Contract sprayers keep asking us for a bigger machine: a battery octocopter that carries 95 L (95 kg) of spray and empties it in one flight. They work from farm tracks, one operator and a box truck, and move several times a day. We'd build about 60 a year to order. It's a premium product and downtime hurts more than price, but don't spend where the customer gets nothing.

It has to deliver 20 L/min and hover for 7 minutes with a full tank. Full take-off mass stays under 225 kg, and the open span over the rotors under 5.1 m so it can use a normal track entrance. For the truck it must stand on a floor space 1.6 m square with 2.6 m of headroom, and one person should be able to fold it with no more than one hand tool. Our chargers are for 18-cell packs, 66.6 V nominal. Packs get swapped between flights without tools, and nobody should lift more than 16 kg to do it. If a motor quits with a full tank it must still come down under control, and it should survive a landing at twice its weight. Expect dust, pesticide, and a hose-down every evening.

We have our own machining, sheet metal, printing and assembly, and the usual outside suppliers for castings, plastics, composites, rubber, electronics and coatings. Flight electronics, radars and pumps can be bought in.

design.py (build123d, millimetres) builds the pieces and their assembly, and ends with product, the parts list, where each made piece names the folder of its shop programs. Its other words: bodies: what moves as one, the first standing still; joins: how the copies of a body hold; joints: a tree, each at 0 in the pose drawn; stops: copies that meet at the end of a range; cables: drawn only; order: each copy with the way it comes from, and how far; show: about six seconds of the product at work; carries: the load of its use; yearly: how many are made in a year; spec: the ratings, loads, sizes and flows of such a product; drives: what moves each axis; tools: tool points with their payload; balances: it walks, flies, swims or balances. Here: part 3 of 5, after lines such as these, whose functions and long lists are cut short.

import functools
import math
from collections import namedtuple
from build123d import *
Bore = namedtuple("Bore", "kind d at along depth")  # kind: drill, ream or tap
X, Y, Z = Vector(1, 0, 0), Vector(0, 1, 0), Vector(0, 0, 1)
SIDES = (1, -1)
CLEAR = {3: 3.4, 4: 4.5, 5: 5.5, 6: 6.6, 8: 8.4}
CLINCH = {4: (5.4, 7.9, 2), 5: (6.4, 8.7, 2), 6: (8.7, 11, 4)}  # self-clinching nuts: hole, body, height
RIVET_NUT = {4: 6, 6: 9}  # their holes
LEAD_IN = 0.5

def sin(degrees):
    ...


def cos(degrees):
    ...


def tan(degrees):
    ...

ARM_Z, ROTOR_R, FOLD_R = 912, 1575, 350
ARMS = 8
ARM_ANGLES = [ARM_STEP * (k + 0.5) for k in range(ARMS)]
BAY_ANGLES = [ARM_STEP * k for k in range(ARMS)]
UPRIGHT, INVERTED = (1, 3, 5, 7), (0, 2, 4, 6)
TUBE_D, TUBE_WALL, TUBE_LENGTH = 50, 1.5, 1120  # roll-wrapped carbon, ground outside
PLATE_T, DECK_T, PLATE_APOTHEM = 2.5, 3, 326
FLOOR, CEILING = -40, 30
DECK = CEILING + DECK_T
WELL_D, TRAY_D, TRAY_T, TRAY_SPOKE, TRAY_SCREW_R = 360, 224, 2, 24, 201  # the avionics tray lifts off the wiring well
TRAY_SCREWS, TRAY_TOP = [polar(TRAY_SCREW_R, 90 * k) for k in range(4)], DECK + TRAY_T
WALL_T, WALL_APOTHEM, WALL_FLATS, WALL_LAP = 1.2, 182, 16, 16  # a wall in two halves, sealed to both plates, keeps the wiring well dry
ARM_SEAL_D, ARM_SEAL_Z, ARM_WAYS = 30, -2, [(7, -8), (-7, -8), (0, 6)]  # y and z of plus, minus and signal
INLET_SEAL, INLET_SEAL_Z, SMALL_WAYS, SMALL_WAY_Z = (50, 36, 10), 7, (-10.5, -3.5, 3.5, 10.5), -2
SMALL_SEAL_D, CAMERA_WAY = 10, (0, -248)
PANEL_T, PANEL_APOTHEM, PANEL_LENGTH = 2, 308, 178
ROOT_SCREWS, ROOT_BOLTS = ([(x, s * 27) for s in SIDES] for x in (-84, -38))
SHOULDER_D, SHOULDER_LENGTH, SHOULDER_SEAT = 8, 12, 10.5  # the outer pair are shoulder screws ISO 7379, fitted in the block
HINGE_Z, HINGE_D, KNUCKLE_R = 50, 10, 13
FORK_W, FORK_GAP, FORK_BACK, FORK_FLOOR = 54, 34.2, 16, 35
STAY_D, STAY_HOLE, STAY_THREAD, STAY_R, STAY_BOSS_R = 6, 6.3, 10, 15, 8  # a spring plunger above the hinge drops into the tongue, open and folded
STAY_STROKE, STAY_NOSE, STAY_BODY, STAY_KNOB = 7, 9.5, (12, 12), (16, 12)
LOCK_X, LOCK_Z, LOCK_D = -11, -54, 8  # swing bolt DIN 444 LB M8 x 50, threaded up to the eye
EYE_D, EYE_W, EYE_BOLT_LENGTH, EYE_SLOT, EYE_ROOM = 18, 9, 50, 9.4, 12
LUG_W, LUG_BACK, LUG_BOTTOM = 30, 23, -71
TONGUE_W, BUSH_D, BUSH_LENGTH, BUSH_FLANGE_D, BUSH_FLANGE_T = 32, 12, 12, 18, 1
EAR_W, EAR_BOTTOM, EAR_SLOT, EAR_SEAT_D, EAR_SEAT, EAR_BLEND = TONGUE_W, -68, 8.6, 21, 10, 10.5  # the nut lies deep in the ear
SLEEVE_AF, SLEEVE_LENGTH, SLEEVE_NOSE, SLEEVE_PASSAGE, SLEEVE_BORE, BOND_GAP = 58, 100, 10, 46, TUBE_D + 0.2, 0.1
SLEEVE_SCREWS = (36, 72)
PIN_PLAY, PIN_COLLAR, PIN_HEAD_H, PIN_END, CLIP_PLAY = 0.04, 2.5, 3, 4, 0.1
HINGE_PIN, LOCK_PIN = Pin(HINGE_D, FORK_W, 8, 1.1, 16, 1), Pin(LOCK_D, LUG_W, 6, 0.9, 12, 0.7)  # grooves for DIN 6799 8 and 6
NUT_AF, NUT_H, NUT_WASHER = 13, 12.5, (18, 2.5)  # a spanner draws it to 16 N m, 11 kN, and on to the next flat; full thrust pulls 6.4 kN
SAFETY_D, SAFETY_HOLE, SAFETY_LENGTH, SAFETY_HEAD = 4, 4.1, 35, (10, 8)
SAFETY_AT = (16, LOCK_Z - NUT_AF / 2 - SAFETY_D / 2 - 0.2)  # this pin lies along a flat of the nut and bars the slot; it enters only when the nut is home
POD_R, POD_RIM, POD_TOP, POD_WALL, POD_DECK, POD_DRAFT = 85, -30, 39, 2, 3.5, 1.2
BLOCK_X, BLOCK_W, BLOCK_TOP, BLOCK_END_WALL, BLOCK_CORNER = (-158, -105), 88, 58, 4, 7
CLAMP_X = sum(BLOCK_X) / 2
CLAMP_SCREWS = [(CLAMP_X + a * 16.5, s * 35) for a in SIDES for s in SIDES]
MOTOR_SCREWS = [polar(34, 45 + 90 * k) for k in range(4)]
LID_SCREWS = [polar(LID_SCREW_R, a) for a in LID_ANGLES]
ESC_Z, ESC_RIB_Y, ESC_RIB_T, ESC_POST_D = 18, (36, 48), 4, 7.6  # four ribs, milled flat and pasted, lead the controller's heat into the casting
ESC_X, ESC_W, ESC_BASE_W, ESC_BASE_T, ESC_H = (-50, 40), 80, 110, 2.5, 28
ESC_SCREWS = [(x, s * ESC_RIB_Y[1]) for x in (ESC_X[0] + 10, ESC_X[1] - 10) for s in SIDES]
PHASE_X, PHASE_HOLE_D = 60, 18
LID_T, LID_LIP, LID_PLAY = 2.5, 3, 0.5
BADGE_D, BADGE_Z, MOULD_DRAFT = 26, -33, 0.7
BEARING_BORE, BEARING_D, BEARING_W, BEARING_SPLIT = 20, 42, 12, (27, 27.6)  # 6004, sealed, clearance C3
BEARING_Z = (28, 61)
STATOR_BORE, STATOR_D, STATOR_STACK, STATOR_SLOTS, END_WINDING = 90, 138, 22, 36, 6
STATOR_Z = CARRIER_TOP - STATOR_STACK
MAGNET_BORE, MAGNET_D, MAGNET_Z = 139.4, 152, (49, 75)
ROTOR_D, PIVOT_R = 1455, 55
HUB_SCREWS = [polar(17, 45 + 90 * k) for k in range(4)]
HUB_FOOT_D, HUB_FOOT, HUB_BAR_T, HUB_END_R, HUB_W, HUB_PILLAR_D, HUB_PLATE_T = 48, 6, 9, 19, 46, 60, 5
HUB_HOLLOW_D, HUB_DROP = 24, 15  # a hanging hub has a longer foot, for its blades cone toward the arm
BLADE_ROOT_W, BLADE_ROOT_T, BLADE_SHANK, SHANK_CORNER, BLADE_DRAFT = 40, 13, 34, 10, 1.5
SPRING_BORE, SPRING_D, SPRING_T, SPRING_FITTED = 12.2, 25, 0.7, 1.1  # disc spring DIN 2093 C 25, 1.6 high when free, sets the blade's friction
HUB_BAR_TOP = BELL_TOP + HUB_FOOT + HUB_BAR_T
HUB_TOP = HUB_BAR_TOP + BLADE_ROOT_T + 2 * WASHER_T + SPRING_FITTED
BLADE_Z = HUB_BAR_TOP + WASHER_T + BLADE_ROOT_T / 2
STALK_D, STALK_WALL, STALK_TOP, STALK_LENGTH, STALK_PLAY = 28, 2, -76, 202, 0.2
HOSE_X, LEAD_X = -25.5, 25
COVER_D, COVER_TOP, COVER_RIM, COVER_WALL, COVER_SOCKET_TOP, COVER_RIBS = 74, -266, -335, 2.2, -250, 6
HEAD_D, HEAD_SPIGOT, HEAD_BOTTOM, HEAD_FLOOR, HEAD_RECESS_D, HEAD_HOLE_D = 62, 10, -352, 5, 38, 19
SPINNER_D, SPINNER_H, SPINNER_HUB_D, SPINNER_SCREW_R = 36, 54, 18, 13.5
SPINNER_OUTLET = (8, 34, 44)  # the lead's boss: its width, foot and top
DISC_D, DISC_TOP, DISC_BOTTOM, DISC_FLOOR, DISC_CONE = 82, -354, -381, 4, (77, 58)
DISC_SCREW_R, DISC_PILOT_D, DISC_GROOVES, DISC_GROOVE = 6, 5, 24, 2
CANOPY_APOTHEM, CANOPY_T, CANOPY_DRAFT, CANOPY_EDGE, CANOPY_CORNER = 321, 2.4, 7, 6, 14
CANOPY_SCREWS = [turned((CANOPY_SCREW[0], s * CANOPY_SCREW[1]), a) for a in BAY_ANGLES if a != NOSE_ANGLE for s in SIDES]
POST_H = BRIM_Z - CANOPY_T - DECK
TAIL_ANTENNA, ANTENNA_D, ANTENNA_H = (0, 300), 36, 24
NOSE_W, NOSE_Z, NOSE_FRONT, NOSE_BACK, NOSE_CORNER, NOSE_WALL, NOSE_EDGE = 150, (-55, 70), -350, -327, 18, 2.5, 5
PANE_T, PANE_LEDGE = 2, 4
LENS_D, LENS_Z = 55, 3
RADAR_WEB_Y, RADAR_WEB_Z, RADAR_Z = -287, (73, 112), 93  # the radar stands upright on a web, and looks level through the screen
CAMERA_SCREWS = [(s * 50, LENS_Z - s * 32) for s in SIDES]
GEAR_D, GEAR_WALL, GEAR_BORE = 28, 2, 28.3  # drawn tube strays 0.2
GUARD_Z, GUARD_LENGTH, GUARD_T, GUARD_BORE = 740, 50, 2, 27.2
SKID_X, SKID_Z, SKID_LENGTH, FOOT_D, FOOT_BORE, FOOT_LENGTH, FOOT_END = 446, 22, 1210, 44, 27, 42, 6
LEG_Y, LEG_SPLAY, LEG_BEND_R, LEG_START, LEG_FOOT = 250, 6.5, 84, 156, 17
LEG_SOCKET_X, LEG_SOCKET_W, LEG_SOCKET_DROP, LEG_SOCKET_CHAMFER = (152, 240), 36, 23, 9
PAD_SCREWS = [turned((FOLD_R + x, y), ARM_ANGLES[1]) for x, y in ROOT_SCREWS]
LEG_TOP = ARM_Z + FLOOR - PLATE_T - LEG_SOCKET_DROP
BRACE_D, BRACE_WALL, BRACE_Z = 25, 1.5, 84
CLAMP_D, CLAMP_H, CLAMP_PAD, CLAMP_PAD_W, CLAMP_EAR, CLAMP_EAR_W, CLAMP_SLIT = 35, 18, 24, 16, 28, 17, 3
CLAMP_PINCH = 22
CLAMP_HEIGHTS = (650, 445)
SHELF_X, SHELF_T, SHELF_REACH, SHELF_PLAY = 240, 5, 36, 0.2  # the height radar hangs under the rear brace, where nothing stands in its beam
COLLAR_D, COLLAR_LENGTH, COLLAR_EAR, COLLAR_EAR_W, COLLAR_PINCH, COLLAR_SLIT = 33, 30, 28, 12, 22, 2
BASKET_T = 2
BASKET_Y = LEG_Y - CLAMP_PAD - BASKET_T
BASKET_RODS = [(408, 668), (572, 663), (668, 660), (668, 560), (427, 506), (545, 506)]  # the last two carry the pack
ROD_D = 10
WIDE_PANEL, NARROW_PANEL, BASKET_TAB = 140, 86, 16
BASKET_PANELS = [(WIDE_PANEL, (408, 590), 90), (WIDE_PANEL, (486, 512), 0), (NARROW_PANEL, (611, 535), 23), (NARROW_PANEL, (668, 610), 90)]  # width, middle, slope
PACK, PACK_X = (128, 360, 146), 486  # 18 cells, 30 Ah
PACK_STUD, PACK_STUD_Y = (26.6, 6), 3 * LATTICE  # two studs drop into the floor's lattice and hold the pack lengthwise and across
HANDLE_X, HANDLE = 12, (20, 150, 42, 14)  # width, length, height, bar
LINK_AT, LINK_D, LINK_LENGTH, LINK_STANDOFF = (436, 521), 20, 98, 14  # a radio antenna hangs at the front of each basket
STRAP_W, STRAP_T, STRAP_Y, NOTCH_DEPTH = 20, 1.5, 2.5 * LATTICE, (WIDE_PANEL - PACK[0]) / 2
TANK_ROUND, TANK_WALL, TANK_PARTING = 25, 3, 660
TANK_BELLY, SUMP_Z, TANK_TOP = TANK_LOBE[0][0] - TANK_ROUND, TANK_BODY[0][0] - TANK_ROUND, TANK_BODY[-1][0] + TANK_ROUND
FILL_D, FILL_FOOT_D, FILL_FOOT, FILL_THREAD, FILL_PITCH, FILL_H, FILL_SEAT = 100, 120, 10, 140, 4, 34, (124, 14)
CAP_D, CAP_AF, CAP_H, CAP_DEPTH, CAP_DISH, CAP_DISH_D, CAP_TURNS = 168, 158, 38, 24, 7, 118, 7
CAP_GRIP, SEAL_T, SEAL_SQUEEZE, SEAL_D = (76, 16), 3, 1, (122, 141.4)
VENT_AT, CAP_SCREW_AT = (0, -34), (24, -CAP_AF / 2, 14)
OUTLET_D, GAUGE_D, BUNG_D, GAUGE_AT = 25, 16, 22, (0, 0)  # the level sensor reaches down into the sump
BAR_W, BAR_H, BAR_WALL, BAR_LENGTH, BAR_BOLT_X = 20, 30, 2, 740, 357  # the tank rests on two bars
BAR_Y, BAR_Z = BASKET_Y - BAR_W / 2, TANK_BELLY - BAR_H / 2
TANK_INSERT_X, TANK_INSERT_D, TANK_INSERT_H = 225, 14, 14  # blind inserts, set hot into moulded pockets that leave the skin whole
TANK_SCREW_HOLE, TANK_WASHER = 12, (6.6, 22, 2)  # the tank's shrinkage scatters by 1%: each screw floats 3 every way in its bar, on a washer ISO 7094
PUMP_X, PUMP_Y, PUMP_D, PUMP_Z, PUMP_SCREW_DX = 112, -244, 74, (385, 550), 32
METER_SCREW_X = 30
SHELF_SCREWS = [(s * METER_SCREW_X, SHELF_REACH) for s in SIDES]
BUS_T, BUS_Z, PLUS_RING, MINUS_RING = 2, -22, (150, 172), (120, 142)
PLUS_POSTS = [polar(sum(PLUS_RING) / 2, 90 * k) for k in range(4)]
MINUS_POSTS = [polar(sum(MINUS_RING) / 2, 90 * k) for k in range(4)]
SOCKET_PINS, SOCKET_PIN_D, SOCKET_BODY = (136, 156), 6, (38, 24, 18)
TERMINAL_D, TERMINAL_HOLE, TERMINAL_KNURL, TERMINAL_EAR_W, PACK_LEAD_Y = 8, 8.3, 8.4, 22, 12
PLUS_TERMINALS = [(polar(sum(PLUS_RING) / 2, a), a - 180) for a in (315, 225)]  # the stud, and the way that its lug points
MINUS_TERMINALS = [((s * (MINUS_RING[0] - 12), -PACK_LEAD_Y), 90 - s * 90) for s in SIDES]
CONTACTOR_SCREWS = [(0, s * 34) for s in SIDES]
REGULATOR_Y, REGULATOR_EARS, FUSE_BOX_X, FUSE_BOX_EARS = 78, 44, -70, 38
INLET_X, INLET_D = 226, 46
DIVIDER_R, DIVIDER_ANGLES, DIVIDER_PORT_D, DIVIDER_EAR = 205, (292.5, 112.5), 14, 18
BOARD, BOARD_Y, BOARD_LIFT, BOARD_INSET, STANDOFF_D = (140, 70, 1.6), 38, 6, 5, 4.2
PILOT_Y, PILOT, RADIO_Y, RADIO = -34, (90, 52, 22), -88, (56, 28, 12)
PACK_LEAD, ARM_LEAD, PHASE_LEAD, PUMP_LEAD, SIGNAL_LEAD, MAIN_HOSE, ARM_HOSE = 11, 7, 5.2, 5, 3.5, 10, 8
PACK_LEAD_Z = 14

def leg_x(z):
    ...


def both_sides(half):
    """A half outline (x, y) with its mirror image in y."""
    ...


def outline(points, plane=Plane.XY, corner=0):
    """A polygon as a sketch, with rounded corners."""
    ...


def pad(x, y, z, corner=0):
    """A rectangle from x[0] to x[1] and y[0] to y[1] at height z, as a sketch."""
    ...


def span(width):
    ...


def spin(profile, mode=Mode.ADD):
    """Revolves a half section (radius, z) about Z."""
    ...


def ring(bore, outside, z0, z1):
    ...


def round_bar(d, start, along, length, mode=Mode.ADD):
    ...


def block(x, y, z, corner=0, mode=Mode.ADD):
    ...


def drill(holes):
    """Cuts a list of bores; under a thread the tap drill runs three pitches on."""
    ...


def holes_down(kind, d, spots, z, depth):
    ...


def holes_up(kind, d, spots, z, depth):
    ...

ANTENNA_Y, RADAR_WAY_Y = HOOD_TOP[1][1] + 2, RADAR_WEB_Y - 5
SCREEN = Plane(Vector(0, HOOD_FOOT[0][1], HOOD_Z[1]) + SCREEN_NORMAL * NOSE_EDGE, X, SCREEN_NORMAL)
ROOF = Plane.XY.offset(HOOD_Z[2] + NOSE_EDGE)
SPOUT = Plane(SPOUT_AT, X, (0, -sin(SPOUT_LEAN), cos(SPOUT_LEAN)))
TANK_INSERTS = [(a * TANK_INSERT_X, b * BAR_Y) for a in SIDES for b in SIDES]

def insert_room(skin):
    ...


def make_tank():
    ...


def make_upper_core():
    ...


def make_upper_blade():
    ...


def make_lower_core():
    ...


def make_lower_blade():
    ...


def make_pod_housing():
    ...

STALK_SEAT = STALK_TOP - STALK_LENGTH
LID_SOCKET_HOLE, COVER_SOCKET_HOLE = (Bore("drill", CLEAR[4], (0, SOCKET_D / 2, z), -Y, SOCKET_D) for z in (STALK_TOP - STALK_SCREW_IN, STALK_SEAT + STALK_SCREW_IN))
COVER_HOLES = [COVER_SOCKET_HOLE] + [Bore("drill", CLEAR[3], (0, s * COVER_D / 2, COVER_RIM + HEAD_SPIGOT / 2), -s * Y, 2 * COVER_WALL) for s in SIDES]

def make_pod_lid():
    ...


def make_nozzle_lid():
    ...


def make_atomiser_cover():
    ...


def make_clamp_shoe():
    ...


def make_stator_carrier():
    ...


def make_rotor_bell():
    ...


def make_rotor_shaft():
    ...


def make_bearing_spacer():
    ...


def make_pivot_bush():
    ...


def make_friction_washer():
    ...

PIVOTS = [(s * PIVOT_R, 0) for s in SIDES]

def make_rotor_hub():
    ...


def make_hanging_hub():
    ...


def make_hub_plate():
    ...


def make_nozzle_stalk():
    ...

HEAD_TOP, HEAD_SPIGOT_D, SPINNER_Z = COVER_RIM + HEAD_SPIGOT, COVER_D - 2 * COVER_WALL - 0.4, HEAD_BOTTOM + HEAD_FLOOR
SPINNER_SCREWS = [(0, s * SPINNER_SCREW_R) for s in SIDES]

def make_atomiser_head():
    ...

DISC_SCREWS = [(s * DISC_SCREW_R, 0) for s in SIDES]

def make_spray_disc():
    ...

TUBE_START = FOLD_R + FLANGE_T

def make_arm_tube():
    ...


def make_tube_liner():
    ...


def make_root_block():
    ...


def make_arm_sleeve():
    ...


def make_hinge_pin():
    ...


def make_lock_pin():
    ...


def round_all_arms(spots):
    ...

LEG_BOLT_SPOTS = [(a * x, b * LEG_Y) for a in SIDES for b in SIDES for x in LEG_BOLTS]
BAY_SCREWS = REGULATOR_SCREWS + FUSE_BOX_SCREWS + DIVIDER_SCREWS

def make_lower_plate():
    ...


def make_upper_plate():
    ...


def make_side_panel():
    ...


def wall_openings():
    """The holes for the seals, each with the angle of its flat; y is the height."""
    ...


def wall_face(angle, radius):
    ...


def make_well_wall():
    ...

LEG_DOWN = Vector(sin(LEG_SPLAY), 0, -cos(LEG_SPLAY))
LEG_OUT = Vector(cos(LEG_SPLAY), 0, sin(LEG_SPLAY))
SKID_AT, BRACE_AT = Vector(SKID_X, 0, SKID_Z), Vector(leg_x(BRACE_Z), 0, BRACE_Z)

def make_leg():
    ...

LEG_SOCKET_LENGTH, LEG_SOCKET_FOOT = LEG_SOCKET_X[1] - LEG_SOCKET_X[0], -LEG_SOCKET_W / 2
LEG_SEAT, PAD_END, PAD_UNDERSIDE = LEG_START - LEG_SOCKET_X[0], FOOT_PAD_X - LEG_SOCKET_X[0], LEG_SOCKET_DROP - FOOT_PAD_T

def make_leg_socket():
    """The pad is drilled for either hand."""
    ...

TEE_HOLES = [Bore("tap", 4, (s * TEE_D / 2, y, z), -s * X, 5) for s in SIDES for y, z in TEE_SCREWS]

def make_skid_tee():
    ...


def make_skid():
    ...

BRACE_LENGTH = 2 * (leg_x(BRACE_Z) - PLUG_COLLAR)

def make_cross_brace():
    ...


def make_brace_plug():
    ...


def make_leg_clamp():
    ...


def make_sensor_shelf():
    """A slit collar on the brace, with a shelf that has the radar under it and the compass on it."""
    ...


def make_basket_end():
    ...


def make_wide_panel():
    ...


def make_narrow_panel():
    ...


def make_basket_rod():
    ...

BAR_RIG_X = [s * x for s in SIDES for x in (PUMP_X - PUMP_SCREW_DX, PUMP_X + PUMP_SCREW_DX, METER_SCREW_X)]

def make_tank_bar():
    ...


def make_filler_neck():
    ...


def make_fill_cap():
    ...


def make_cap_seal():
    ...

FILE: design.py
# ---- Bought parts

SCREWS = {
    "Root screw": "ISO7380 M6x16", "Sleeve screw": "ISO7380 M4x6", "Clamp screw": "ISO4762 M5x70", "Locating screw": "ISO7380 M5x12",
    "Lid screw": "ISO7380 M3x8", "Controller screw": "ISO7380 M4x8", "Motor screw": "ISO4762 M6x16", "Shaft screw": "ISO7380 M8x16",
    "Hub screw": "ISO7380 M5x45", "Long hub screw": "ISO7380 M5x60", "Blade screw": "ISO7380 M8x30", "Stalk screw": "ISO7380 M4x40", "Atomiser screw": "ISO7380 M3x8",
    "Leg bolt": "ISO4762 M6x50", "Pad screw": "ISO4762 M6x25", "Brace screw": "ISO7380 M6x40", "Tee screw": "ISO7380 M4x6", "Pinch screw": "ISO4762 M5x16",
    "Basket screw": "ISO7380 M6x10", "Rod screw": "ISO7380 M5x12", "Bar bolt": "ISO7380 M6x12", "Tank screw": "ISO7380 M6x40",
    "Rig screw": "ISO7380 M4x10", "Busbar screw": "ISO7380 M6x10", "Contactor screw": "ISO7380 M5x8", "Bay screw": "ISO7380 M4x8",
    "Shelf screw": "ISO7380 M4x20", "Tray screw": "ISO7380 M4x8", "Board screw": "ISO7380 M3x8", "Canopy screw": "ISO7380 M4x10", "Camera screw": "ISO7380 M3x8",
    "Nose screw": "TAPPING 3.5x13", "Cap screw": "TAPPING 3.5x9.5"}
HEADS = {  # diameter, height, key
    "ISO7380": {3: (5.7, 1.65, 2), 4: (7.6, 2.2, 2.5), 5: (9.5, 2.75, 3), 6: (10.5, 3.3, 4), 8: (14, 4.4, 5)},
    "ISO4762": {5: (8.5, 5, 4), 6: (10, 6, 5)}, "TAPPING": {3.5: (6.6, 2.9, 2)}}
EAR_T, LIP_T, BARB = 3, 2, 0.8  # the mounting ears of bought units; the lips of grommets


@functools.cache
def screw(size):
    standard, thread = size.split()
    d, length = map(float, thread.lstrip("M").split("x"))
    head, height, key = HEADS[standard][d]
    crown_d = 0.9 * head if standard == "ISO4762" else 0.55 * head
    shoulder = 0.9 * height if standard == "ISO4762" else 0.3 * height
    with BuildPart() as piece:
        spin([(0, -length), (d / 2, -length), (d / 2, 0), (head / 2, 0), (head / 2, shoulder), (crown_d / 2, height), (0, height)])
        with BuildSketch(Plane.XY.offset(height)):
            RegularPolygon(key / 2, 6, major_radius=False)
        extrude(amount=-0.55 * height, mode=Mode.SUBTRACT)
    return piece.part


def hexagon(across, z0, z1):
    with BuildSketch(Plane.XY.offset(z0)) as sketch:
        RegularPolygon(across / 2, 6, major_radius=False)
    extrude(sketch.sketch, z1 - z0, dir=Z)


def revolved(profile):
    with BuildPart() as piece:
        spin(profile)
    return piece.part


def make_nyloc_nut():
    with BuildPart() as nut:
        hexagon(7, 0, 3.2)
        round_bar(6.4, (0, 0, 0), Z, 5)
        Hole(2)
    return nut.part


def clinch_nut(d):
    shank, body, height = CLINCH[d]
    return revolved([(d / 2, -0.9), (shank / 2, -0.9), (shank / 2, 0), (body / 2, 0), (body / 2, height), (d / 2, height)])


RIG_INSERT_H, BAR_INSERT_H = 11, 15


def rivet_nut(d, length):
    """Its flush head and its set bulb are left off."""
    return revolved(ring(d, RIVET_NUT[d], 0, length))


def make_disc_spring():
    bore, rim = SPRING_BORE / 2, SPRING_D / 2
    return revolved([(rim, 0), (rim, SPRING_T), (bore, SPRING_FITTED), (bore, SPRING_FITTED - SPRING_T)])


def flanged_nut(d, across, height, flange):
    with BuildPart() as nut:
        hexagon(across, 0, height)
        round_bar(flange[0], (0, 0, 0), Z, flange[1])
        Hole(d / 2)
    return nut.part


def make_lock_nut():
    """Its conical washer is drawn pressed flat."""
    return flanged_nut(LOCK_D, NUT_AF, NUT_H, NUT_WASHER)


def make_terminal_nut():
    return flanged_nut(TERMINAL_D, NUT_AF, 8, (17, 1.2))


def make_antenna_nut():
    with BuildPart() as nut:
        hexagon(10, 0, 3.2)
        Hole(3)
    return nut.part


SHOULDER_HEAD, SHOULDER_THREAD = (13, 5.5), 11


def make_root_bolt():
    with BuildPart() as bolt:
        round_bar(SHOULDER_HEAD[0], (0, 0, 0), Z, SHOULDER_HEAD[1])
        chamfer(bolt.edges().group_by(Axis.Z)[-1], LEAD_IN)
        round_bar(SHOULDER_D - PIN_PLAY / 2, (0, 0, 0), -Z, SHOULDER_LENGTH)
        round_bar(6, (0, 0, 0), -Z, SHOULDER_LENGTH + SHOULDER_THREAD)
        with BuildSketch(Plane.XY.offset(SHOULDER_HEAD[1])):
            RegularPolygon(2, 6, major_radius=False)
        extrude(amount=-3.3, mode=Mode.SUBTRACT)
    return bolt.part


def make_stay_body():
    with BuildPart() as body:
        hexagon(STAY_BODY[0], 0, STAY_BODY[1])
        round_bar(STAY_THREAD, (0, 0, 0), -Z, STAY_NOSE)
        Hole(STAY_D / 2)
    return body.part


def make_stay_pin():
    """The spring inside the body is left off."""
    r, knob, foot, tip = (STAY_D - PIN_PLAY) / 2, STAY_KNOB[0] / 2, STAY_BODY[1], -STAY_NOSE - STAY_STROKE
    top = foot + STAY_KNOB[1]
    return revolved([(0, tip), (r - LEAD_IN, tip), (r, tip + LEAD_IN), (r, foot), (r + 2, foot), (r + 2, top - 6), (knob, top - 4), (knob, top - 1), (knob - 1, top), (0, top)])


def make_safety_pin():
    """The spring ball in its tip is left off."""
    r, (head, height) = (SAFETY_D - PIN_PLAY) / 2, SAFETY_HEAD
    return revolved([(0, -SAFETY_LENGTH), (r - LEAD_IN, -SAFETY_LENGTH), (r, 2 * LEAD_IN - SAFETY_LENGTH), (r, 0), (head / 2, 0), (head / 2, 1), (r + 1, height / 2),
                     (head / 2, height - 2), (head / 2, height), (0, height)])


def make_shaft_washer():
    return revolved(ring(8.4, 24, 0, 2))


def make_tank_washer():
    return revolved(ring(*TANK_WASHER[:2], 0, TANK_WASHER[2]))


def make_bearing_inner():
    return revolved(ring(BEARING_BORE, BEARING_SPLIT[0], 0, BEARING_W))


def make_bearing_outer():
    return revolved(ring(BEARING_SPLIT[1], BEARING_D, 0, BEARING_W))


def make_hinge_bush():
    r, flange = BUSH_D / 2, BUSH_FLANGE_D / 2
    return revolved([(HINGE_D / 2, BUSH_FLANGE_T), (HINGE_D / 2, BUSH_FLANGE_T - BUSH_LENGTH), (r, BUSH_FLANGE_T - BUSH_LENGTH), (r, 0), (flange, 0), (flange, BUSH_FLANGE_T)])


def e_clip(pin):
    with BuildPart() as clip:
        with BuildSketch():
            Circle(pin.clip_d / 2)
            Circle(pin.groove / 2, mode=Mode.SUBTRACT)
            Rectangle(pin.clip_d, 0.82 * pin.groove, align=(Align.MIN, Align.CENTER), mode=Mode.SUBTRACT)
        extrude(amount=pin.clip_t)
    return clip.part


def make_swing_bolt():
    with BuildPart() as bolt:
        round_bar(EYE_D, (0, -EYE_W / 2, 0), Y, EYE_W)
        round_bar(LOCK_D, (0, 0, 0), X, EYE_BOLT_LENGTH)
        round_bar(LOCK_D + 0.1, (0, -EYE_W, 0), Y, 2 * EYE_W, Mode.SUBTRACT)
    return bolt.part


def make_stator():
    with BuildPart() as stator:
        with BuildSketch(Plane.XY.offset(STATOR_Z)):
            Circle(STATOR_D / 2)
            Circle(STATOR_BORE / 2, mode=Mode.SUBTRACT)
            with PolarLocations(STATOR_D / 2, STATOR_SLOTS, 180 / STATOR_SLOTS):
                Rectangle(8, 2.5, mode=Mode.SUBTRACT)
        extrude(amount=STATOR_STACK)
        with BuildSketch(Plane.XY.offset(STATOR_Z - END_WINDING)):
            with PolarLocations((STATOR_D + STATOR_BORE) / 4 + 1, STATOR_SLOTS):
                Rectangle(14, 8)
        extrude(amount=STATOR_STACK + 2 * END_WINDING)
    return stator.part


def make_magnet_ring():
    with BuildPart() as rotor:
        with BuildSketch(Plane.XY.offset(MAGNET_Z[0])):
            Circle(MAGNET_D / 2)
            Circle(MAGNET_BORE / 2, mode=Mode.SUBTRACT)
            with PolarLocations(MAGNET_BORE / 2, 42):
                Rectangle(6, 1.5, mode=Mode.SUBTRACT)
        extrude(amount=MAGNET_Z[1] - MAGNET_Z[0])
    return rotor.part


def make_motor_controller():
    base = ESC_Z - ESC_BASE_T
    with BuildPart() as esc:
        block(ESC_X, span(ESC_BASE_W), (base, ESC_Z), 8)
        block(ESC_X, span(ESC_W), (ESC_Z - ESC_H, base), 8)
        drill(holes_down("drill", CLEAR[4], ESC_SCREWS, ESC_Z, ESC_BASE_T))
    return esc.part


def grommet(hole, wall, bore):
    """The lip that is pushed through is a barb."""
    r, lip = hole / 2, hole / 2 + 1
    return revolved([(bore / 2, -wall - LIP_T), (r - LEAD_IN, -wall - LIP_T), (r + BARB, -wall), (r, -wall), (r, 0), (lip, 0), (lip, LIP_T), (bore / 2, LIP_T)])


def make_lead_grommet():
    return grommet(PHASE_HOLE_D, POD_DECK, 12)


def make_inlet_grommet():
    return grommet(INLET_D, PLATE_T, INLET_D - 6)


def make_deck_grommet():
    return grommet(SMALL_SEAL_D, DECK_T, SIGNAL_LEAD)


def make_canopy_grommet():
    return grommet(SMALL_SEAL_D, CANOPY_T, SIGNAL_LEAD)


def entry_seal(opening, ways):
    """A split rubber seal in the well's wall, with a way (d, x, y) for each lead."""
    with BuildPart() as seal:
        extrude(opening, -WALL_T)
        for z in (0, -WALL_T - LIP_T):
            with BuildSketch(Plane.XY.offset(z)):
                add(opening)
                offset(amount=LIP_T)
            extrude(amount=LIP_T)
        for d, *spot in ways:
            with Locations(tuple(spot)):
                Hole(d / 2)
    return seal.part


def make_arm_seal():
    return entry_seal(wall_openings()[1][1], [(d, *spot) for d, spot in zip((ARM_LEAD, ARM_LEAD, SIGNAL_LEAD), ARM_WAYS)])


def make_inlet_seal():
    small = [(d, y, SMALL_WAY_Z) for d, y in zip((PUMP_LEAD, *3 * [SIGNAL_LEAD]), SMALL_WAYS)]
    return entry_seal(wall_openings()[0][1], [(PACK_LEAD, s * PACK_LEAD_Y, PACK_LEAD_Z) for s in SIDES] + small)


def make_sensor_bung():
    return grommet(BUNG_D, TANK_WALL, GAUGE_D - 0.6)

def make_atomiser_motor():
    with BuildPart() as motor:
        round_bar(SPINNER_D, (0, 0, SPINNER_Z), Z, SPINNER_H)
        chamfer(motor.edges().group_by(Axis.Z)[-1], 2)
        width, foot, top = SPINNER_OUTLET
        block((0, LEAD_X + width / 2), span(width), (SPINNER_Z + foot, SPINNER_Z + top), 2)
        round_bar(DISC_PILOT_D + 0.1, (0, 0, SPINNER_Z), Z, SPINNER_H - 4, Mode.SUBTRACT)
        drill(holes_up("tap", 3, SPINNER_SCREWS, SPINNER_Z, 6))
    return motor.part


def make_atomiser_spindle():
    floor = DISC_BOTTOM + DISC_FLOOR
    with BuildPart() as spindle:
        round_bar(DISC_PILOT_D - PIN_PLAY, (0, 0, floor - 3), Z, SPINNER_Z + SPINNER_H - 2 - floor)
        round_bar(SPINNER_HUB_D, (0, 0, floor), Z, SPINNER_Z - LEAD_IN - floor)
        drill(holes_up("tap", 3, DISC_SCREWS, floor, 7))
    return spindle.part


VALVE_H = 38


def make_check_valve():
    with BuildPart() as valve:
        round_bar(8, (0, 0, -7), Z, VALVE_H + 7)
        hexagon(12, 0, 8)
        round_bar(13, (0, 0, 8), Z, 20)
        Hole(2)
    return valve.part


def standoff(across, height, d, stud):
    with BuildPart() as piece:
        hexagon(across, 0, height)
        round_bar(d, (0, 0, 0), -Z, stud)
        round_bar(d, (0, 0, height), -Z, min(9, height - 1), Mode.SUBTRACT)
    return piece.part


def make_canopy_post():
    return standoff(7, POST_H, 4, 6)


def make_board_post():
    return revolved(ring(3, STANDOFF_D, 0, TRAY_T + BOARD_LIFT))


def make_busbar_post():
    return standoff(14, BUS_Z - FLOOR, 6, 7)


def make_arm_socket():
    middle, (length, width, height) = sum(SOCKET_PINS) / 2, SOCKET_BODY
    with BuildPart() as socket:
        block((middle - length / 2, middle + length / 2), span(width), (0, height), 3)
        for r in SOCKET_PINS:
            round_bar(SOCKET_PIN_D, (r, 0, 0), -Z, BUS_T + 2)
        block((middle + length / 2 - 16, middle + length / 2 - 12), span(5), (height, height + 2))  # the plug's key
    return socket.part


STUD_LENGTH, LUG_PALM, LUG_BEND_X, LUG_BARREL, LUG_RISE = 16, (17, 3), 13, (12.5, 10, 26), 45  # the barrel: across, from, to
LUG_WAY = Vector(cos(LUG_RISE), 0, sin(LUG_RISE))
LUG_ROOT = Vector(LUG_BEND_X, 0, 0) + Y.cross(LUG_WAY) * -LUG_BARREL[0] / 2


def make_terminal_stud():
    r, knurl = TERMINAL_D / 2, TERMINAL_KNURL / 2
    return revolved([(0, -1.8), (6.3, -1.8), (6.3, 0), (knurl, 0), (knurl, BUS_T - 0.2), (r, BUS_T - 0.2), (r, STUD_LENGTH), (0, STUD_LENGTH)])


def make_terminal_lug():
    (width, thickness), (d, start, end) = LUG_PALM, LUG_BARREL
    with BuildPart() as lug:
        block((-width / 2, LUG_BEND_X), span(width), (0, thickness))
        slope = Plane((LUG_BEND_X, 0, 0), LUG_WAY, LUG_WAY.cross(Y))
        extrude(slope * pad((0, start + 2), span(d - 2), 0), thickness)
        round_bar(d, LUG_ROOT + LUG_WAY * start, LUG_WAY, end - start)
        round_bar(d - 4, LUG_ROOT + LUG_WAY * (start + 2), LUG_WAY, end, Mode.SUBTRACT)
        drill(holes_up("drill", CLEAR[TERMINAL_D], [(0, 0)], 0, thickness))
    return lug.part


CONTACTOR_D, CONTACTOR_H, STUD_Y = 56, 46, 14


def make_contactor():
    with BuildPart() as contactor:
        round_bar(CONTACTOR_D, (0, 0, 0), Z, CONTACTOR_H)
        block(span(18), span(82), (0, EAR_T), 6)
        for s in SIDES:
            round_bar(8, (0, s * STUD_Y, CONTACTOR_H), Z, 14)
        drill(holes_up("drill", CLEAR[5], CONTACTOR_SCREWS, 0, EAR_T))
    return contactor.part


def cased_unit(size, ears):
    """A box on z = 0 with two mounting ears along x."""
    with BuildPart() as unit:
        block(span(size[0]), span(size[1]), (0, size[2]), 4)
        block(span(2 * ears + 12), span(14), (0, EAR_T), 4)
        drill(holes_up("drill", CLEAR[4], [(s * ears, 0) for s in SIDES], 0, EAR_T))
    return unit.part


REGULATOR, FUSE_BOX, METER, GROUND_RADAR, COMPASS = (76, 44, 24), (64, 40, 28), (48, 28, 44), (48, 28, 22), (40, 28, 12)
BAR_BOTTOM = TANK_BELLY - BAR_H
PUMP_PORT_Z, PUMP_PORT = 530, PUMP_D / 2 + 10
METER_INLET_X, METER_OUTLET_X, METER_LINE = 12, 34, -BAR_Y - PUMP_Y


def make_regulator():
    return cased_unit(REGULATOR, REGULATOR_EARS)


def make_fuse_box():
    return cased_unit(FUSE_BOX, FUSE_BOX_EARS)


def make_flow_meter():
    """It hangs upside down under the bar, with its outlets in line with the pumps."""
    level = BAR_BOTTOM - PUMP_PORT_Z
    with BuildPart() as meter:
        add(cased_unit(METER, METER_SCREW_X))
        block(span(METER[0]), (0, METER_LINE + METER[1] / 2), (0, METER[2]), 4)
        round_bar(14, (-METER_OUTLET_X, METER_LINE, level), X, 2 * METER_OUTLET_X)
        for s in SIDES:
            round_bar(9, (s * METER_INLET_X, METER_LINE, level - 5), Z, METER[2], Mode.SUBTRACT)
            round_bar(8, (s * METER_INLET_X, METER_LINE, level), s * X, METER_OUTLET_X, Mode.SUBTRACT)
    return meter.part


def make_ground_radar():
    return cased_unit(GROUND_RADAR, METER_SCREW_X)


def make_compass():
    return cased_unit(COMPASS, METER_SCREW_X)


LINK_STUD = 8


def make_link_antenna():
    """It hangs from a bulkhead stud that points to +y."""
    with BuildPart() as antenna:
        round_bar(LINK_D, (0, -LINK_STANDOFF, LINK_D / 2), -Z, LINK_LENGTH + LINK_D / 2)
        fillet(antenna.edges().filter_by(GeomType.CIRCLE), LINK_D / 4)
        round_bar(11, (0, 0, 0), -Y, LINK_STANDOFF)
        round_bar(6, (0, 0, 0), Y, LINK_STUD)
    return antenna.part


def taped_unit(size):
    with BuildPart() as unit:
        block(span(size[0]), span(size[1]), (0, size[2]), 4)
        chamfer(unit.edges().group_by(Axis.Z)[-1], 1.5)
    return unit.part


NOSE_ANTENNA, FRONT_RADAR = (44, 44, 10), (52, 34, 10)


def make_flight_controller():
    return taped_unit(PILOT)


def make_radio_receiver():
    return taped_unit(RADIO)


def make_nose_antenna():
    return taped_unit(NOSE_ANTENNA)


def make_front_radar():
    return taped_unit(FRONT_RADAR)


def make_tail_antenna():
    with BuildPart() as antenna:
        round_bar(ANTENNA_D, (0, 0, 0), Z, ANTENNA_H)
        fillet(antenna.edges().group_by(Axis.Z)[-1], ANTENNA_H / 2)
        round_bar(7.6, (0, 0, 0), -Z, 5)
    return antenna.part


CAMERA_FACE, CAMERA_DEPTH = NOSE_FRONT + NOSE_WALL, 19


def make_camera():
    with BuildPart() as camera:
        extrude(outline([(x, LENS_Z + z) for x, z in both_sides([(58, 40), (-58, 40)])], Plane.XZ.offset(-CAMERA_FACE), 8), CAMERA_DEPTH, dir=Y)
        round_bar(LENS_D, (0, CAMERA_FACE, LENS_Z), -Y, NOSE_WALL + 4)
        round_bar(LENS_D - 14, (0, NOSE_FRONT - 4, LENS_Z), Y, 3, Mode.SUBTRACT)
        round_bar(LENS_D / 3, (0, NOSE_FRONT - 3, LENS_Z), Y, 3)
        drill([Bore("tap", 3, (x, CAMERA_FACE, z), Y, 8) for x, z in CAMERA_SCREWS])
    return camera.part


DIVIDER_H, DIVIDER_REACH, DIVIDER_DROP = 10, 22, 12


def make_hose_divider():
    with BuildPart() as tee:
        round_bar(20, (0, 0, 0), Z, 2 * DIVIDER_H - 2)
        round_bar(13, (0, -DIVIDER_REACH, DIVIDER_H), Y, 2 * DIVIDER_REACH)
        round_bar(DIVIDER_PORT_D, (0, 0, 0), -Z, DIVIDER_DROP)
        block((0, DIVIDER_EAR + 6), span(12), (0, EAR_T), 3)
        round_bar(6, (0, -DIVIDER_REACH, DIVIDER_H), Y, 2 * DIVIDER_REACH, Mode.SUBTRACT)
        round_bar(8, (0, 0, DIVIDER_H), -Z, DIVIDER_H + DIVIDER_DROP, Mode.SUBTRACT)
        drill(holes_up("drill", CLEAR[4], [(DIVIDER_EAR, 0)], 0, EAR_T))
    return tee.part


def make_pump():
    low, high = PUMP_Z
    r, bar = PUMP_D / 2, -BAR_Y - PUMP_Y
    with BuildPart() as pump:
        spin([(0, low), (r - 12, low), (r - 3, low + 12), (r - 3, high - 50), (r, high - 50), (r, high - 4), (r - 14, high), (r - 14, BAR_BOTTOM - EAR_T), (0, BAR_BOTTOM - EAR_T)])
        block(span(2 * PUMP_SCREW_DX + 14), (-16, bar + 8), (BAR_BOTTOM - EAR_T, BAR_BOTTOM), 6)
        round_bar(16, (-PUMP_PORT, 0, PUMP_PORT_Z), X, 2 * PUMP_PORT)
        round_bar(9, (-PUMP_PORT, 0, PUMP_PORT_Z), X, 2 * PUMP_PORT, Mode.SUBTRACT)
        drill(holes_down("drill", CLEAR[4], [(s * PUMP_SCREW_DX, bar) for s in SIDES], BAR_BOTTOM, EAR_T))
    return pump.part


FILTER_X, FILTER_D, FILTER_DROP, FILTER_END = 52, 46, 30, -140


def make_sump_manifold():
    with BuildPart() as manifold:
        round_bar(OUTLET_D - BOND_GAP, (0, 0, TANK_WALL), -Z, FILTER_DROP + 26)
        round_bar(48, (0, 0, 0), -Z, 5)
        round_bar(26, (-FILTER_X, 0, -FILTER_DROP), X, 2 * FILTER_X)
        for s in SIDES:
            round_bar(FILTER_D - 8, (s * FILTER_X, 26, -FILTER_DROP), -Y, 70)
            round_bar(FILTER_D, (s * FILTER_X, -40, -FILTER_DROP), -Y, 80)
            round_bar(16, (s * FILTER_X, 0, -FILTER_DROP), -Y, -FILTER_END)
        round_bar(16, (0, 0, TANK_WALL), -Z, FILTER_DROP + 10, Mode.SUBTRACT)
        round_bar(14, (-FILTER_X, 0, -FILTER_DROP), X, 2 * FILTER_X, Mode.SUBTRACT)
        for s in SIDES:
            round_bar(9, (s * FILTER_X, 4, -FILTER_DROP), -Y, 4 - FILTER_END, Mode.SUBTRACT)
    return manifold.part


GAUGE_H, GAUGE_ROD = 16, 480


def make_level_sensor():
    with BuildPart() as sensor:
        round_bar(40, (0, 0, 0), Z, GAUGE_H)
        round_bar(GAUGE_D, (0, 0, 0), -Z, 12)
        round_bar(6, (0, 0, 0), -Z, GAUGE_ROD)
        round_bar(GAUGE_D - 1, (0, 0, 5 - GAUGE_ROD), Z, 40)
    return sensor.part


def make_tank_insert():
    """The knurl and the groove by which the tank holds it are left off."""
    with BuildPart() as insert:
        add(insert_room(0))
        round_bar(6, (0, 0, 0), Z, TANK_INSERT_H - 2, Mode.SUBTRACT)
    return insert.part


STRAINER_DEPTH = 50


def make_fill_strainer():
    r, rim = FILL_D / 2 - 1, FILL_SEAT[0] / 2 - 0.25
    with BuildPart() as strainer:
        spin([(0, -STRAINER_DEPTH), (r - 10, -STRAINER_DEPTH), (r, 0), (rim, 0), (rim, FILL_SEAT[1] - 1), (rim - 2, FILL_SEAT[1] - 1), (rim - 2, 2), (r - 1.5, 2),
              (r - 11.5, 1.5 - STRAINER_DEPTH), (0, 1.5 - STRAINER_DEPTH)])
        with BuildSketch(Plane.XY.offset(-STRAINER_DEPTH)):
            with PolarLocations(r / 2, 6):
                Circle(r / 5)
        extrude(amount=2, mode=Mode.SUBTRACT)  # mesh windows
    return strainer.part


def make_cap_vent():
    with BuildPart() as vent:
        round_bar(12, (0, 0, 0), -Z, 7)
        hexagon(17, 0, 6)
        Hole(1.5)
    return vent.part


def make_skid_foot():
    r, bore = FOOT_D / 2, FOOT_BORE / 2
    return revolved([(0, -FOOT_END + 1), (r - 9, -FOOT_END + 1), (r - 8, -FOOT_END), (r - 3, -FOOT_END), (r, 3 - FOOT_END), (r, FOOT_LENGTH - FOOT_END - 8),
                     (bore + 3, FOOT_LENGTH - FOOT_END), (bore, FOOT_LENGTH - FOOT_END), (bore, 0), (0, 0)])


def make_leg_guard():
    return revolved(ring(GUARD_BORE, GEAR_D + 2 * GUARD_T, 0, GUARD_LENGTH))


PACK_Z, PACK_PLUG_H = BASKET_PANELS[1][1][1] + BASKET_T / 2, 16


def make_battery():
    with BuildPart() as pack:
        block(span(PACK[0]), span(PACK[1]), (0, PACK[2]), 10)
        block((-50, -14), span(46), (PACK[2], PACK[2] + PACK_PLUG_H), 4)  # keyed anti-spark plug
        width, length, height, bar = HANDLE
        with BuildSketch(Plane.YZ.offset(HANDLE_X)):
            with Locations((0, PACK[2])):
                RectangleRounded(length, 2 * height, bar + 4)
                RectangleRounded(length - 2 * bar, 2 * (height - bar), 4, mode=Mode.SUBTRACT)
        extrude(amount=width / 2, both=True)
        for s in SIDES:
            round_bar(PACK_STUD[0], (0, s * PACK_STUD_Y, 0), -Z, PACK_STUD[1])
        chamfer(pack.edges().group_by(Axis.Z)[0], PACK_STUD[1] / 2)
    return pack.part


def make_battery_strap():
    inside = [(-PACK[0] / 2, -BASKET_T - ROD_D), (PACK[0] / 2, -BASKET_T - ROD_D), (PACK[0] / 2, PACK[2]), (-PACK[0] / 2, PACK[2])]
    outside = [(x + math.copysign(STRAP_T, x), z + math.copysign(STRAP_T, z)) for x, z in inside]
    with BuildPart() as strap:
        extrude(outline(outside, Plane.XZ, STRAP_T), STRAP_W / 2, both=True)
        extrude(outline(inside, Plane.XZ), STRAP_W / 2, both=True, mode=Mode.SUBTRACT)
    return strap.part


# ---- Where the copies stand

def toward(at, z_dir, x_dir=None):
    """A frame at a point; a screw put there has its head on the z_dir side."""
    return Plane(origin=at, x_dir=x_dir, z_dir=z_dir).location


def up(spots, z):
    return [Pos(*spot, z) for spot in spots]


def down(spots, z):
    return [toward((*spot, z), -Z, X) for spot in spots]


def within(frames, places):
    return [frame * place for frame in frames for place in places]


HUB = Pos(0, 0, ARM_Z)
RAYS = [HUB * Rot(0, 0, angle) for angle in ARM_ANGLES]
FOLDS = within(RAYS, [Pos(FOLD_R, 0, 0)])
PIN_SIDES = [1 if cos(angle) > 0 else -1 for angle in ARM_ANGLES]  # the pins of the two front arms draw out away from the nose
FLIPS = [Rot(0 if k in UPRIGHT else 180, 0, 0) for k in range(ARMS)]
PODS = [ray * Pos(ROTOR_R, 0, 0) * flip for ray, flip in zip(RAYS, FLIPS)]
ROTORS = within(PODS, [Rot(0, 0, 90)])
NOZZLES = [PODS[k] for k in UPRIGHT]
TUBES = [ray * flip * toward((TUBE_START, 0, 0), X, -Z) for ray, flip in zip(RAYS, FLIPS)]
DROPS = [0 if k in UPRIGHT else HUB_DROP for k in range(ARMS)]
HUBS = [rotor * Pos(0, 0, drop) for rotor, drop in zip(ROTORS, DROPS)]
UPPER_HUBS, LOWER_HUBS = ([HUBS[k] for k in arms] for arms in (UPRIGHT, INVERTED))
BLADES = [[RAYS[k] * Pos(ROTOR_R, s * PIVOT_R, BLADE_Z if k in UPRIGHT else -BLADE_Z - HUB_DROP) * Rot(0, 0, s * 90) for s in SIDES] for k in range(ARMS)]
UPPER_BLADES, LOWER_BLADES = ([place for k in arms for place in BLADES[k]] for arms in (UPRIGHT, INVERTED))
BEARINGS = within(PODS, [Pos(0, 0, z) for z in BEARING_Z])
FLANKS = [Rot(0, 0, 0), Rot(0, 0, 180)]
LEGS = within(FLANKS, [Pos(0, s * LEG_Y, 0) for s in SIDES])
TEES = within(LEGS, [toward(SKID_AT, -LEG_DOWN, LEG_OUT)])
SKIDS = within(FLANKS, [toward(SKID_AT - Y * SKID_LENGTH / 2, Y, LEG_OUT)])
CLAMPS = within(FLANKS, [toward((leg_x(z), s * LEG_Y, z), LEG_DOWN * s, -s * Y) for s in SIDES for z in CLAMP_HEIGHTS])
BARS = within(FLANKS, [Pos(0, BAR_Y, BAR_Z)])
BAR_ENDS = within(BARS, [toward((s * BAR_BOLT_X, BAR_W / 2, 0), Y) for s in SIDES])
RIG_SCREWS = [(x, -BAR_Y) for x in BAR_RIG_X]
SHELF = Pos(SHELF_X, LEG_Y, BRACE_Z)
LINKS = [Pos(s * LINK_AT[0], -BASKET_Y - BASKET_T, LINK_AT[1]) for s in SIDES]
TERMINALS = [HUB * Pos(*spot, BUS_Z) * Rot(0, 0, angle) for spot, angle in PLUS_TERMINALS + MINUS_TERMINALS]
SEALED_ANGLES = [*ARM_ANGLES, 0, 180]
SEALS = [HUB * wall_face(angle, WALL_APOTHEM + WALL_T).location for angle in SEALED_ANGLES]
PAD_SPOTS = [(a * x, b * y) for a in SIDES for b in SIDES for x, y in PAD_SCREWS]
FLOOR_SCREWS = [spot for spot in round_all_arms(ROOT_SCREWS) if min(math.dist(spot, taken) for taken in PAD_SPOTS) > 1]
PUMPS = [Pos(s * PUMP_X, PUMP_Y, 0) for s in SIDES]
FILLER = SPOUT.location
CAP_AT = FILL_H + SEAL_T - SEAL_SQUEEZE - CAP_DEPTH
PACKS = within(FLANKS, [Pos(PACK_X, 0, PACK_Z)])
DIVIDERS = [HUB * Rot(0, 0, a) * Pos(DIVIDER_R, 0, FLOOR) for a in DIVIDER_ANGLES]
PANE_SINK = PANE_T - 0.5
SCREEN_SEAT, ROOF_SEAT = (HUB * plane.location * Pos(0, 0, -PANE_SINK) for plane in (SCREEN, ROOF))
RADAR_AT = HUB * toward((0, RADAR_WEB_Y, RADAR_Z), -Y, X)
ANTENNA_AT = ROOF_SEAT * toward((0, ANTENNA_Y, 0), -Z, X)


def lattice_places(width):
    return within(FLANKS, [Pos(x, 0, z) * Rot(0, -slope, 0) * Pos(0, 0, -BASKET_T / 2) for w, (x, z), slope in BASKET_PANELS if w == width])


def across_folds(x, y, z, way=1):
    """A frame on each fold, y toward the side of the pins' heads; its z points that way, or back."""
    return [fold * toward((x, side * y, z), side * way * Y, -Z) for fold, side in zip(FOLDS, PIN_SIDES)]


def stalk_ends(side):
    """Where the cross bolts leave the sockets of the cover and the lid."""
    return within(NOZZLES, [toward((0, side * on_wall(hole, z).Y, hole.at[2]), side * Y) for hole, z in ((COVER_SOCKET_HOLE, COVER_TOP), (LID_SOCKET_HOLE, STALK_TOP))])


def on_wall(hole, widest):
    """Where a hole meets a drafted wall that has its full size at this height."""
    return Vector(hole.at) + hole.along * abs(hole.at[2] - widest) * tan(MOULD_DRAFT)


def put(piece, places):
    return [place * piece for place in places]


def screws(name, places):
    return put(screw(SCREWS[name]), places)


STAYS = across_folds(0, FORK_W / 2, HINGE_Z + STAY_R)
SAFETIES = across_folds(SAFETY_AT[0], EAR_W / 2, SAFETY_AT[1])


if __name__ == "__main__":
    assembly = Compound(children=[
        HUB * Pos(0, 0, FLOOR - PLATE_T) * make_lower_plate(),  # Lower plate-1
        *put(clinch_nut(6), within([HUB], down(PLUS_POSTS + MINUS_POSTS, FLOOR - PLATE_T))),  # Post nut
        *put(clinch_nut(5), within([HUB], down(CONTACTOR_SCREWS, FLOOR - PLATE_T))),  # Contactor nut
        *put(clinch_nut(4), within([HUB], down(BAY_SCREWS, FLOOR - PLATE_T))),  # Bay nut
        HUB * Pos(0, 0, CEILING) * make_upper_plate(),  # Upper plate-1
        *put(clinch_nut(4), within([HUB], down(CANOPY_SCREWS + TRAY_SCREWS, CEILING))),  # Deck nut
        *put(make_side_panel(), [HUB * Rot(0, 0, a) * toward((PANEL_APOTHEM - PANEL_T / 2, 0, (FLOOR + CEILING) / 2), X, Y) for a in BAY_ANGLES]),  # Side panel
        *put(make_well_wall(), within([HUB], FLANKS)),  # Well wall
        *put(make_arm_seal(), SEALS[:ARMS]),  # Arm seal
        *put(make_inlet_seal(), SEALS[ARMS:]),  # Inlet seal
        HUB * Pos(*CAMERA_WAY, DECK) * make_deck_grommet(),  # Deck grommet-1
        *put(make_root_block(), FOLDS),  # Root block
        *screws("Root screw", within(FOLDS, up(ROOT_SCREWS, DECK)) + within([HUB], down(FLOOR_SCREWS, FLOOR - PLATE_T))),  # Root screw
        *put(make_root_bolt(), within(FOLDS, up(ROOT_BOLTS, DECK)) + within(FOLDS, down(ROOT_BOLTS, FLOOR - PLATE_T))),  # Root bolt
        *put(make_swing_bolt(), within(FOLDS, [Pos(LOCK_X, 0, LOCK_Z)])),  # Swing bolt
        *put(make_lock_pin(), across_folds(LOCK_X, LUG_W / 2, LOCK_Z, -1)),  # Lock pin
        *put(e_clip(LOCK_PIN), within(across_folds(LOCK_X, -LUG_W / 2 - CLIP_PLAY, LOCK_Z, -1), [Rot(0, 0, 180)])),  # Lock clip
        *put(make_lock_nut(), within(FOLDS, [toward((EAR_SEAT, 0, LOCK_Z), X, Y)])),  # Lock nut
        *put(make_safety_pin(), SAFETIES),  # Safety pin
        *put(make_hinge_pin(), across_folds(0, FORK_W / 2, HINGE_Z, -1)),  # Hinge pin
        *put(e_clip(HINGE_PIN), across_folds(0, -FORK_W / 2 - CLIP_PLAY, HINGE_Z, -1)),  # Hinge clip
        *put(make_stay_pin(), STAYS),  # Stay pin
        *put(make_stay_body(), within(STAYS, [Rot(0, 0, 30)])),  # Stay body
        *put(make_hinge_bush(), within(FOLDS, [toward((0, s * TONGUE_W / 2, HINGE_Z), s * Y) for s in SIDES])),  # Hinge bush
        *put(make_arm_sleeve(), FOLDS),  # Arm sleeve
        *screws("Sleeve screw", within(FOLDS, [toward((x, s * SLEEVE_AF / 2, 0), s * Y) for s in SIDES for x in SLEEVE_SCREWS])),  # Sleeve screw
        *put(make_arm_tube(), TUBES),  # Arm tube
        *put(make_tube_liner(), within(TUBES, [Pos(0, 0, TUBE_LENGTH)])),  # Tube liner
        *put(make_pod_housing(), PODS),  # Pod housing
        *put(make_clamp_shoe(), within(PODS, [Pos(CLAMP_X, 0, 0)])),  # Clamp shoe
        *screws("Clamp screw", within(PODS, up(CLAMP_SCREWS, BLOCK_TOP))),  # Clamp screw
        *screws("Locating screw", within(PODS, down([(CLAMP_X, 0)], BADGE_Z))),  # Locating screw
        *put(make_pod_lid(), [PODS[k] for k in INVERTED]),  # Pod lid
        *put(make_nozzle_lid(), NOZZLES),  # Nozzle lid
        *screws("Lid screw", within(PODS, down(LID_SCREWS, POD_RIM - LID_T))),  # Lid screw
        *put(make_motor_controller(), PODS),  # Motor controller
        *screws("Controller screw", within(PODS, down(ESC_SCREWS, ESC_Z - ESC_BASE_T))),  # Controller screw
        *put(make_lead_grommet(), within(PODS, [Pos(PHASE_X, 0, POD_TOP)])),  # Lead grommet
        *put(make_stator_carrier(), PODS),  # Stator carrier
        *screws("Motor screw", within(PODS, down(MOTOR_SCREWS, POD_TOP - POD_DECK))),  # Motor screw
        *put(make_stator(), PODS),  # Stator
        *put(make_bearing_outer(), BEARINGS),  # Bearing outer ring
        *put(make_bearing_inner(), BEARINGS),  # Bearing inner ring
        *put(make_bearing_spacer(), within(PODS, [Pos(0, 0, BEARING_Z[0] + BEARING_W)])),  # Bearing spacer
        *put(make_rotor_shaft(), ROTORS),  # Rotor shaft
        *put(make_shaft_washer(), within(PODS, down([(0, 0)], BEARING_Z[0]))),  # Shaft washer
        *screws("Shaft screw", within(PODS, down([(0, 0)], BEARING_Z[0] - 2))),  # Shaft screw
        *put(make_rotor_bell(), ROTORS),  # Rotor bell
        *put(make_magnet_ring(), ROTORS),  # Magnet ring
        *put(make_rotor_hub(), UPPER_HUBS),  # Rotor hub
        *put(make_hanging_hub(), LOWER_HUBS),  # Hanging hub
        *put(make_hub_plate(), within(HUBS, [Pos(0, 0, HUB_TOP)])),  # Hub plate
        *screws("Hub screw", within(UPPER_HUBS, up(HUB_SCREWS, HUB_TOP + HUB_PLATE_T))),  # Hub screw
        *screws("Long hub screw", within(LOWER_HUBS, up(HUB_SCREWS, HUB_TOP + HUB_PLATE_T))),  # Long hub screw
        *put(make_pivot_bush(), within(HUBS, up(PIVOTS, HUB_BAR_TOP))),  # Pivot bush
        *put(make_friction_washer(), within(HUBS, up(PIVOTS, HUB_BAR_TOP) + up(PIVOTS, BLADE_Z + BLADE_ROOT_T / 2))),  # Friction washer
        *put(make_disc_spring(), within(HUBS, up(PIVOTS, HUB_TOP - SPRING_FITTED))),  # Disc spring
        *screws("Blade screw", within(HUBS, up(PIVOTS, HUB_TOP + HUB_PLATE_T))),  # Blade screw
        *put(make_upper_core(), UPPER_BLADES),  # Upper core
        *put(make_lower_core(), LOWER_BLADES),  # Lower core
        *put(make_upper_blade(), UPPER_BLADES),  # Upper blade
        *put(make_lower_blade(), LOWER_BLADES),  # Lower blade
        *put(make_nozzle_stalk(), within(NOZZLES, [Pos(0, 0, STALK_SEAT)])),  # Nozzle stalk
        *screws("Stalk screw", stalk_ends(1)),  # Stalk screw
        *put(make_nyloc_nut(), stalk_ends(-1)),  # Stalk nut
        *put(make_atomiser_cover(), NOZZLES),  # Atomiser cover
        *put(make_atomiser_head(), NOZZLES),  # Atomiser head
        *put(make_atomiser_motor(), NOZZLES),  # Atomiser motor
        *put(make_atomiser_spindle(), NOZZLES),  # Atomiser spindle
        *put(make_check_valve(), within(NOZZLES, [Pos(HOSE_X, 0, HEAD_TOP) * Rot(0, 0, 30)])),  # Check valve
        *put(make_spray_disc(), NOZZLES),  # Spray disc
        *screws("Atomiser screw", within(NOZZLES, down(SPINNER_SCREWS, HEAD_BOTTOM) + down(DISC_SCREWS, DISC_BOTTOM)
                                         + [toward(on_wall(hole, COVER_RIM), -hole.along) for hole in COVER_HOLES[1:]])),  # Atomiser screw
        *put(make_leg_socket(), within(LEGS, [Pos(LEG_SOCKET_X[0], 0, LEG_TOP)])),  # Leg socket
        *put(make_leg(), LEGS),  # Leg
        *put(make_leg_guard(), within(LEGS, [toward((leg_x(GUARD_Z), 0, GUARD_Z), LEG_DOWN)])),  # Leg guard

        *screws("Leg bolt", down(LEG_BOLT_SPOTS, LEG_TOP + LEG_SOCKET_FOOT)),  # Leg bolt
        *screws("Pad screw", down(PAD_SPOTS, LEG_TOP + PAD_UNDERSIDE)),  # Pad screw
        *put(clinch_nut(6), within([HUB], up(LEG_BOLT_SPOTS, FLOOR))),  # Leg nut
        *put(make_leg_clamp(), CLAMPS),  # Leg clamp
        *screws("Pinch screw", within(CLAMPS, [toward((-CLAMP_PINCH, CLAMP_EAR_W / 2, 0), Y)])),  # Pinch screw
        *put(make_cross_brace(), [toward((-BRACE_LENGTH / 2, s * LEG_Y, BRACE_Z), X) for s in SIDES]),  # Cross brace
        *put(make_brace_plug(), within(LEGS, [toward(BRACE_AT, -X, Z)])),  # Brace plug
        *screws("Brace screw", within(LEGS, [toward(BRACE_AT + LEG_OUT * GEAR_D / 2, LEG_OUT)])),  # Brace screw
        SHELF * make_sensor_shelf(),  # Sensor shelf-1
        SHELF * toward((0, SHELF_REACH, -SHELF_T / 2), -Z, X) * make_ground_radar(),  # Ground radar-1
        SHELF * Pos(0, SHELF_REACH, SHELF_T / 2) * make_compass(),  # Compass-1
        *screws("Shelf screw", within([SHELF], up(SHELF_SCREWS, SHELF_T / 2 + EAR_T) + up([(0, -COLLAR_PINCH)], COLLAR_EAR_W / 2))),  # Shelf screw
        *put(make_nyloc_nut(), within([SHELF], down(SHELF_SCREWS, -SHELF_T / 2 - EAR_T) + down([(0, -COLLAR_PINCH)], -COLLAR_EAR_W / 2))),  # Shelf nut
        *put(make_skid_tee(), TEES),  # Skid tee
        *screws("Tee screw", within(TEES, [toward(hole.at, -hole.along) for hole in TEE_HOLES])),  # Tee screw
        *put(make_skid(), SKIDS),  # Skid
        *put(make_skid_foot(), within(SKIDS, [Pos(0, 0, 0), *down([(0, 0)], SKID_LENGTH)])),  # Skid foot
        *put(make_basket_end(), within(FLANKS, [toward((0, y, 0), -Y, X) for y in (BASKET_Y + BASKET_T, -BASKET_Y)])),  # Basket end
        *put(make_wide_panel(), lattice_places(WIDE_PANEL)),  # Wide panel
        *put(make_narrow_panel(), lattice_places(NARROW_PANEL)),  # Narrow panel
        *put(make_basket_rod(), within(FLANKS, [toward((x, -BASKET_Y, z), Y) for x, z in BASKET_RODS])),  # Basket rod
        *screws("Rod screw", within(FLANKS, [toward((x, s * (BASKET_Y + BASKET_T), z), s * Y) for s in SIDES for x, z in BASKET_RODS])),  # Rod screw
        *screws("Basket screw", within(CLAMPS, [toward((CLAMP_PAD + BASKET_T, 0, 0), X)])),  # Basket screw
        *put(make_link_antenna(), LINKS),  # Link antenna
        *put(make_antenna_nut(), within(LINKS, [toward((0, BASKET_T, 0), Y)])),  # Antenna nut
        *put(make_battery(), PACKS),  # Battery
        *put(make_battery_strap(), within(PACKS, [Pos(0, s * STRAP_Y, 0) for s in SIDES])),  # Battery strap
        make_tank(),  # Tank-1
        *put(make_tank_insert(), up(TANK_INSERTS, TANK_BELLY)),  # Tank insert
        *put(make_tank_bar(), BARS),  # Tank bar
        *put(make_tank_washer(), down(TANK_INSERTS, BAR_BOTTOM)),  # Tank washer
        *screws("Tank screw", down(TANK_INSERTS, BAR_BOTTOM - TANK_WASHER[2])),  # Tank screw
        *screws("Bar bolt", within(BAR_ENDS, [Pos(0, 0, BASKET_T)])),  # Bar bolt
        *put(rivet_nut(6, BAR_INSERT_H), within(BAR_ENDS, down([(0, 0)], 0))),  # Bar nut
        *put(rivet_nut(4, RIG_INSERT_H), up(RIG_SCREWS, BAR_BOTTOM)),  # Rig nut
        FILLER * make_filler_neck(),  # Filler neck-1
        FILLER * Pos(0, 0, FILL_H - FILL_SEAT[1]) * make_fill_strainer(),  # Fill strainer-1
        FILLER * Pos(0, 0, CAP_AT) * make_fill_cap(),  # Fill cap-1
        FILLER * Pos(0, 0, FILL_H - SEAL_SQUEEZE) * make_cap_seal(),  # Cap seal-1
        FILLER * Pos(*VENT_AT, CAP_AT + CAP_H - CAP_DISH) * make_cap_vent(),  # Cap vent-1
        *screws("Cap screw", [FILLER * Pos(0, 0, CAP_AT) * toward(CAP_SCREW_AT, -Y)]),  # Cap screw
        Pos(*GAUGE_AT, TANK_TOP) * make_sensor_bung(),  # Sensor bung-1
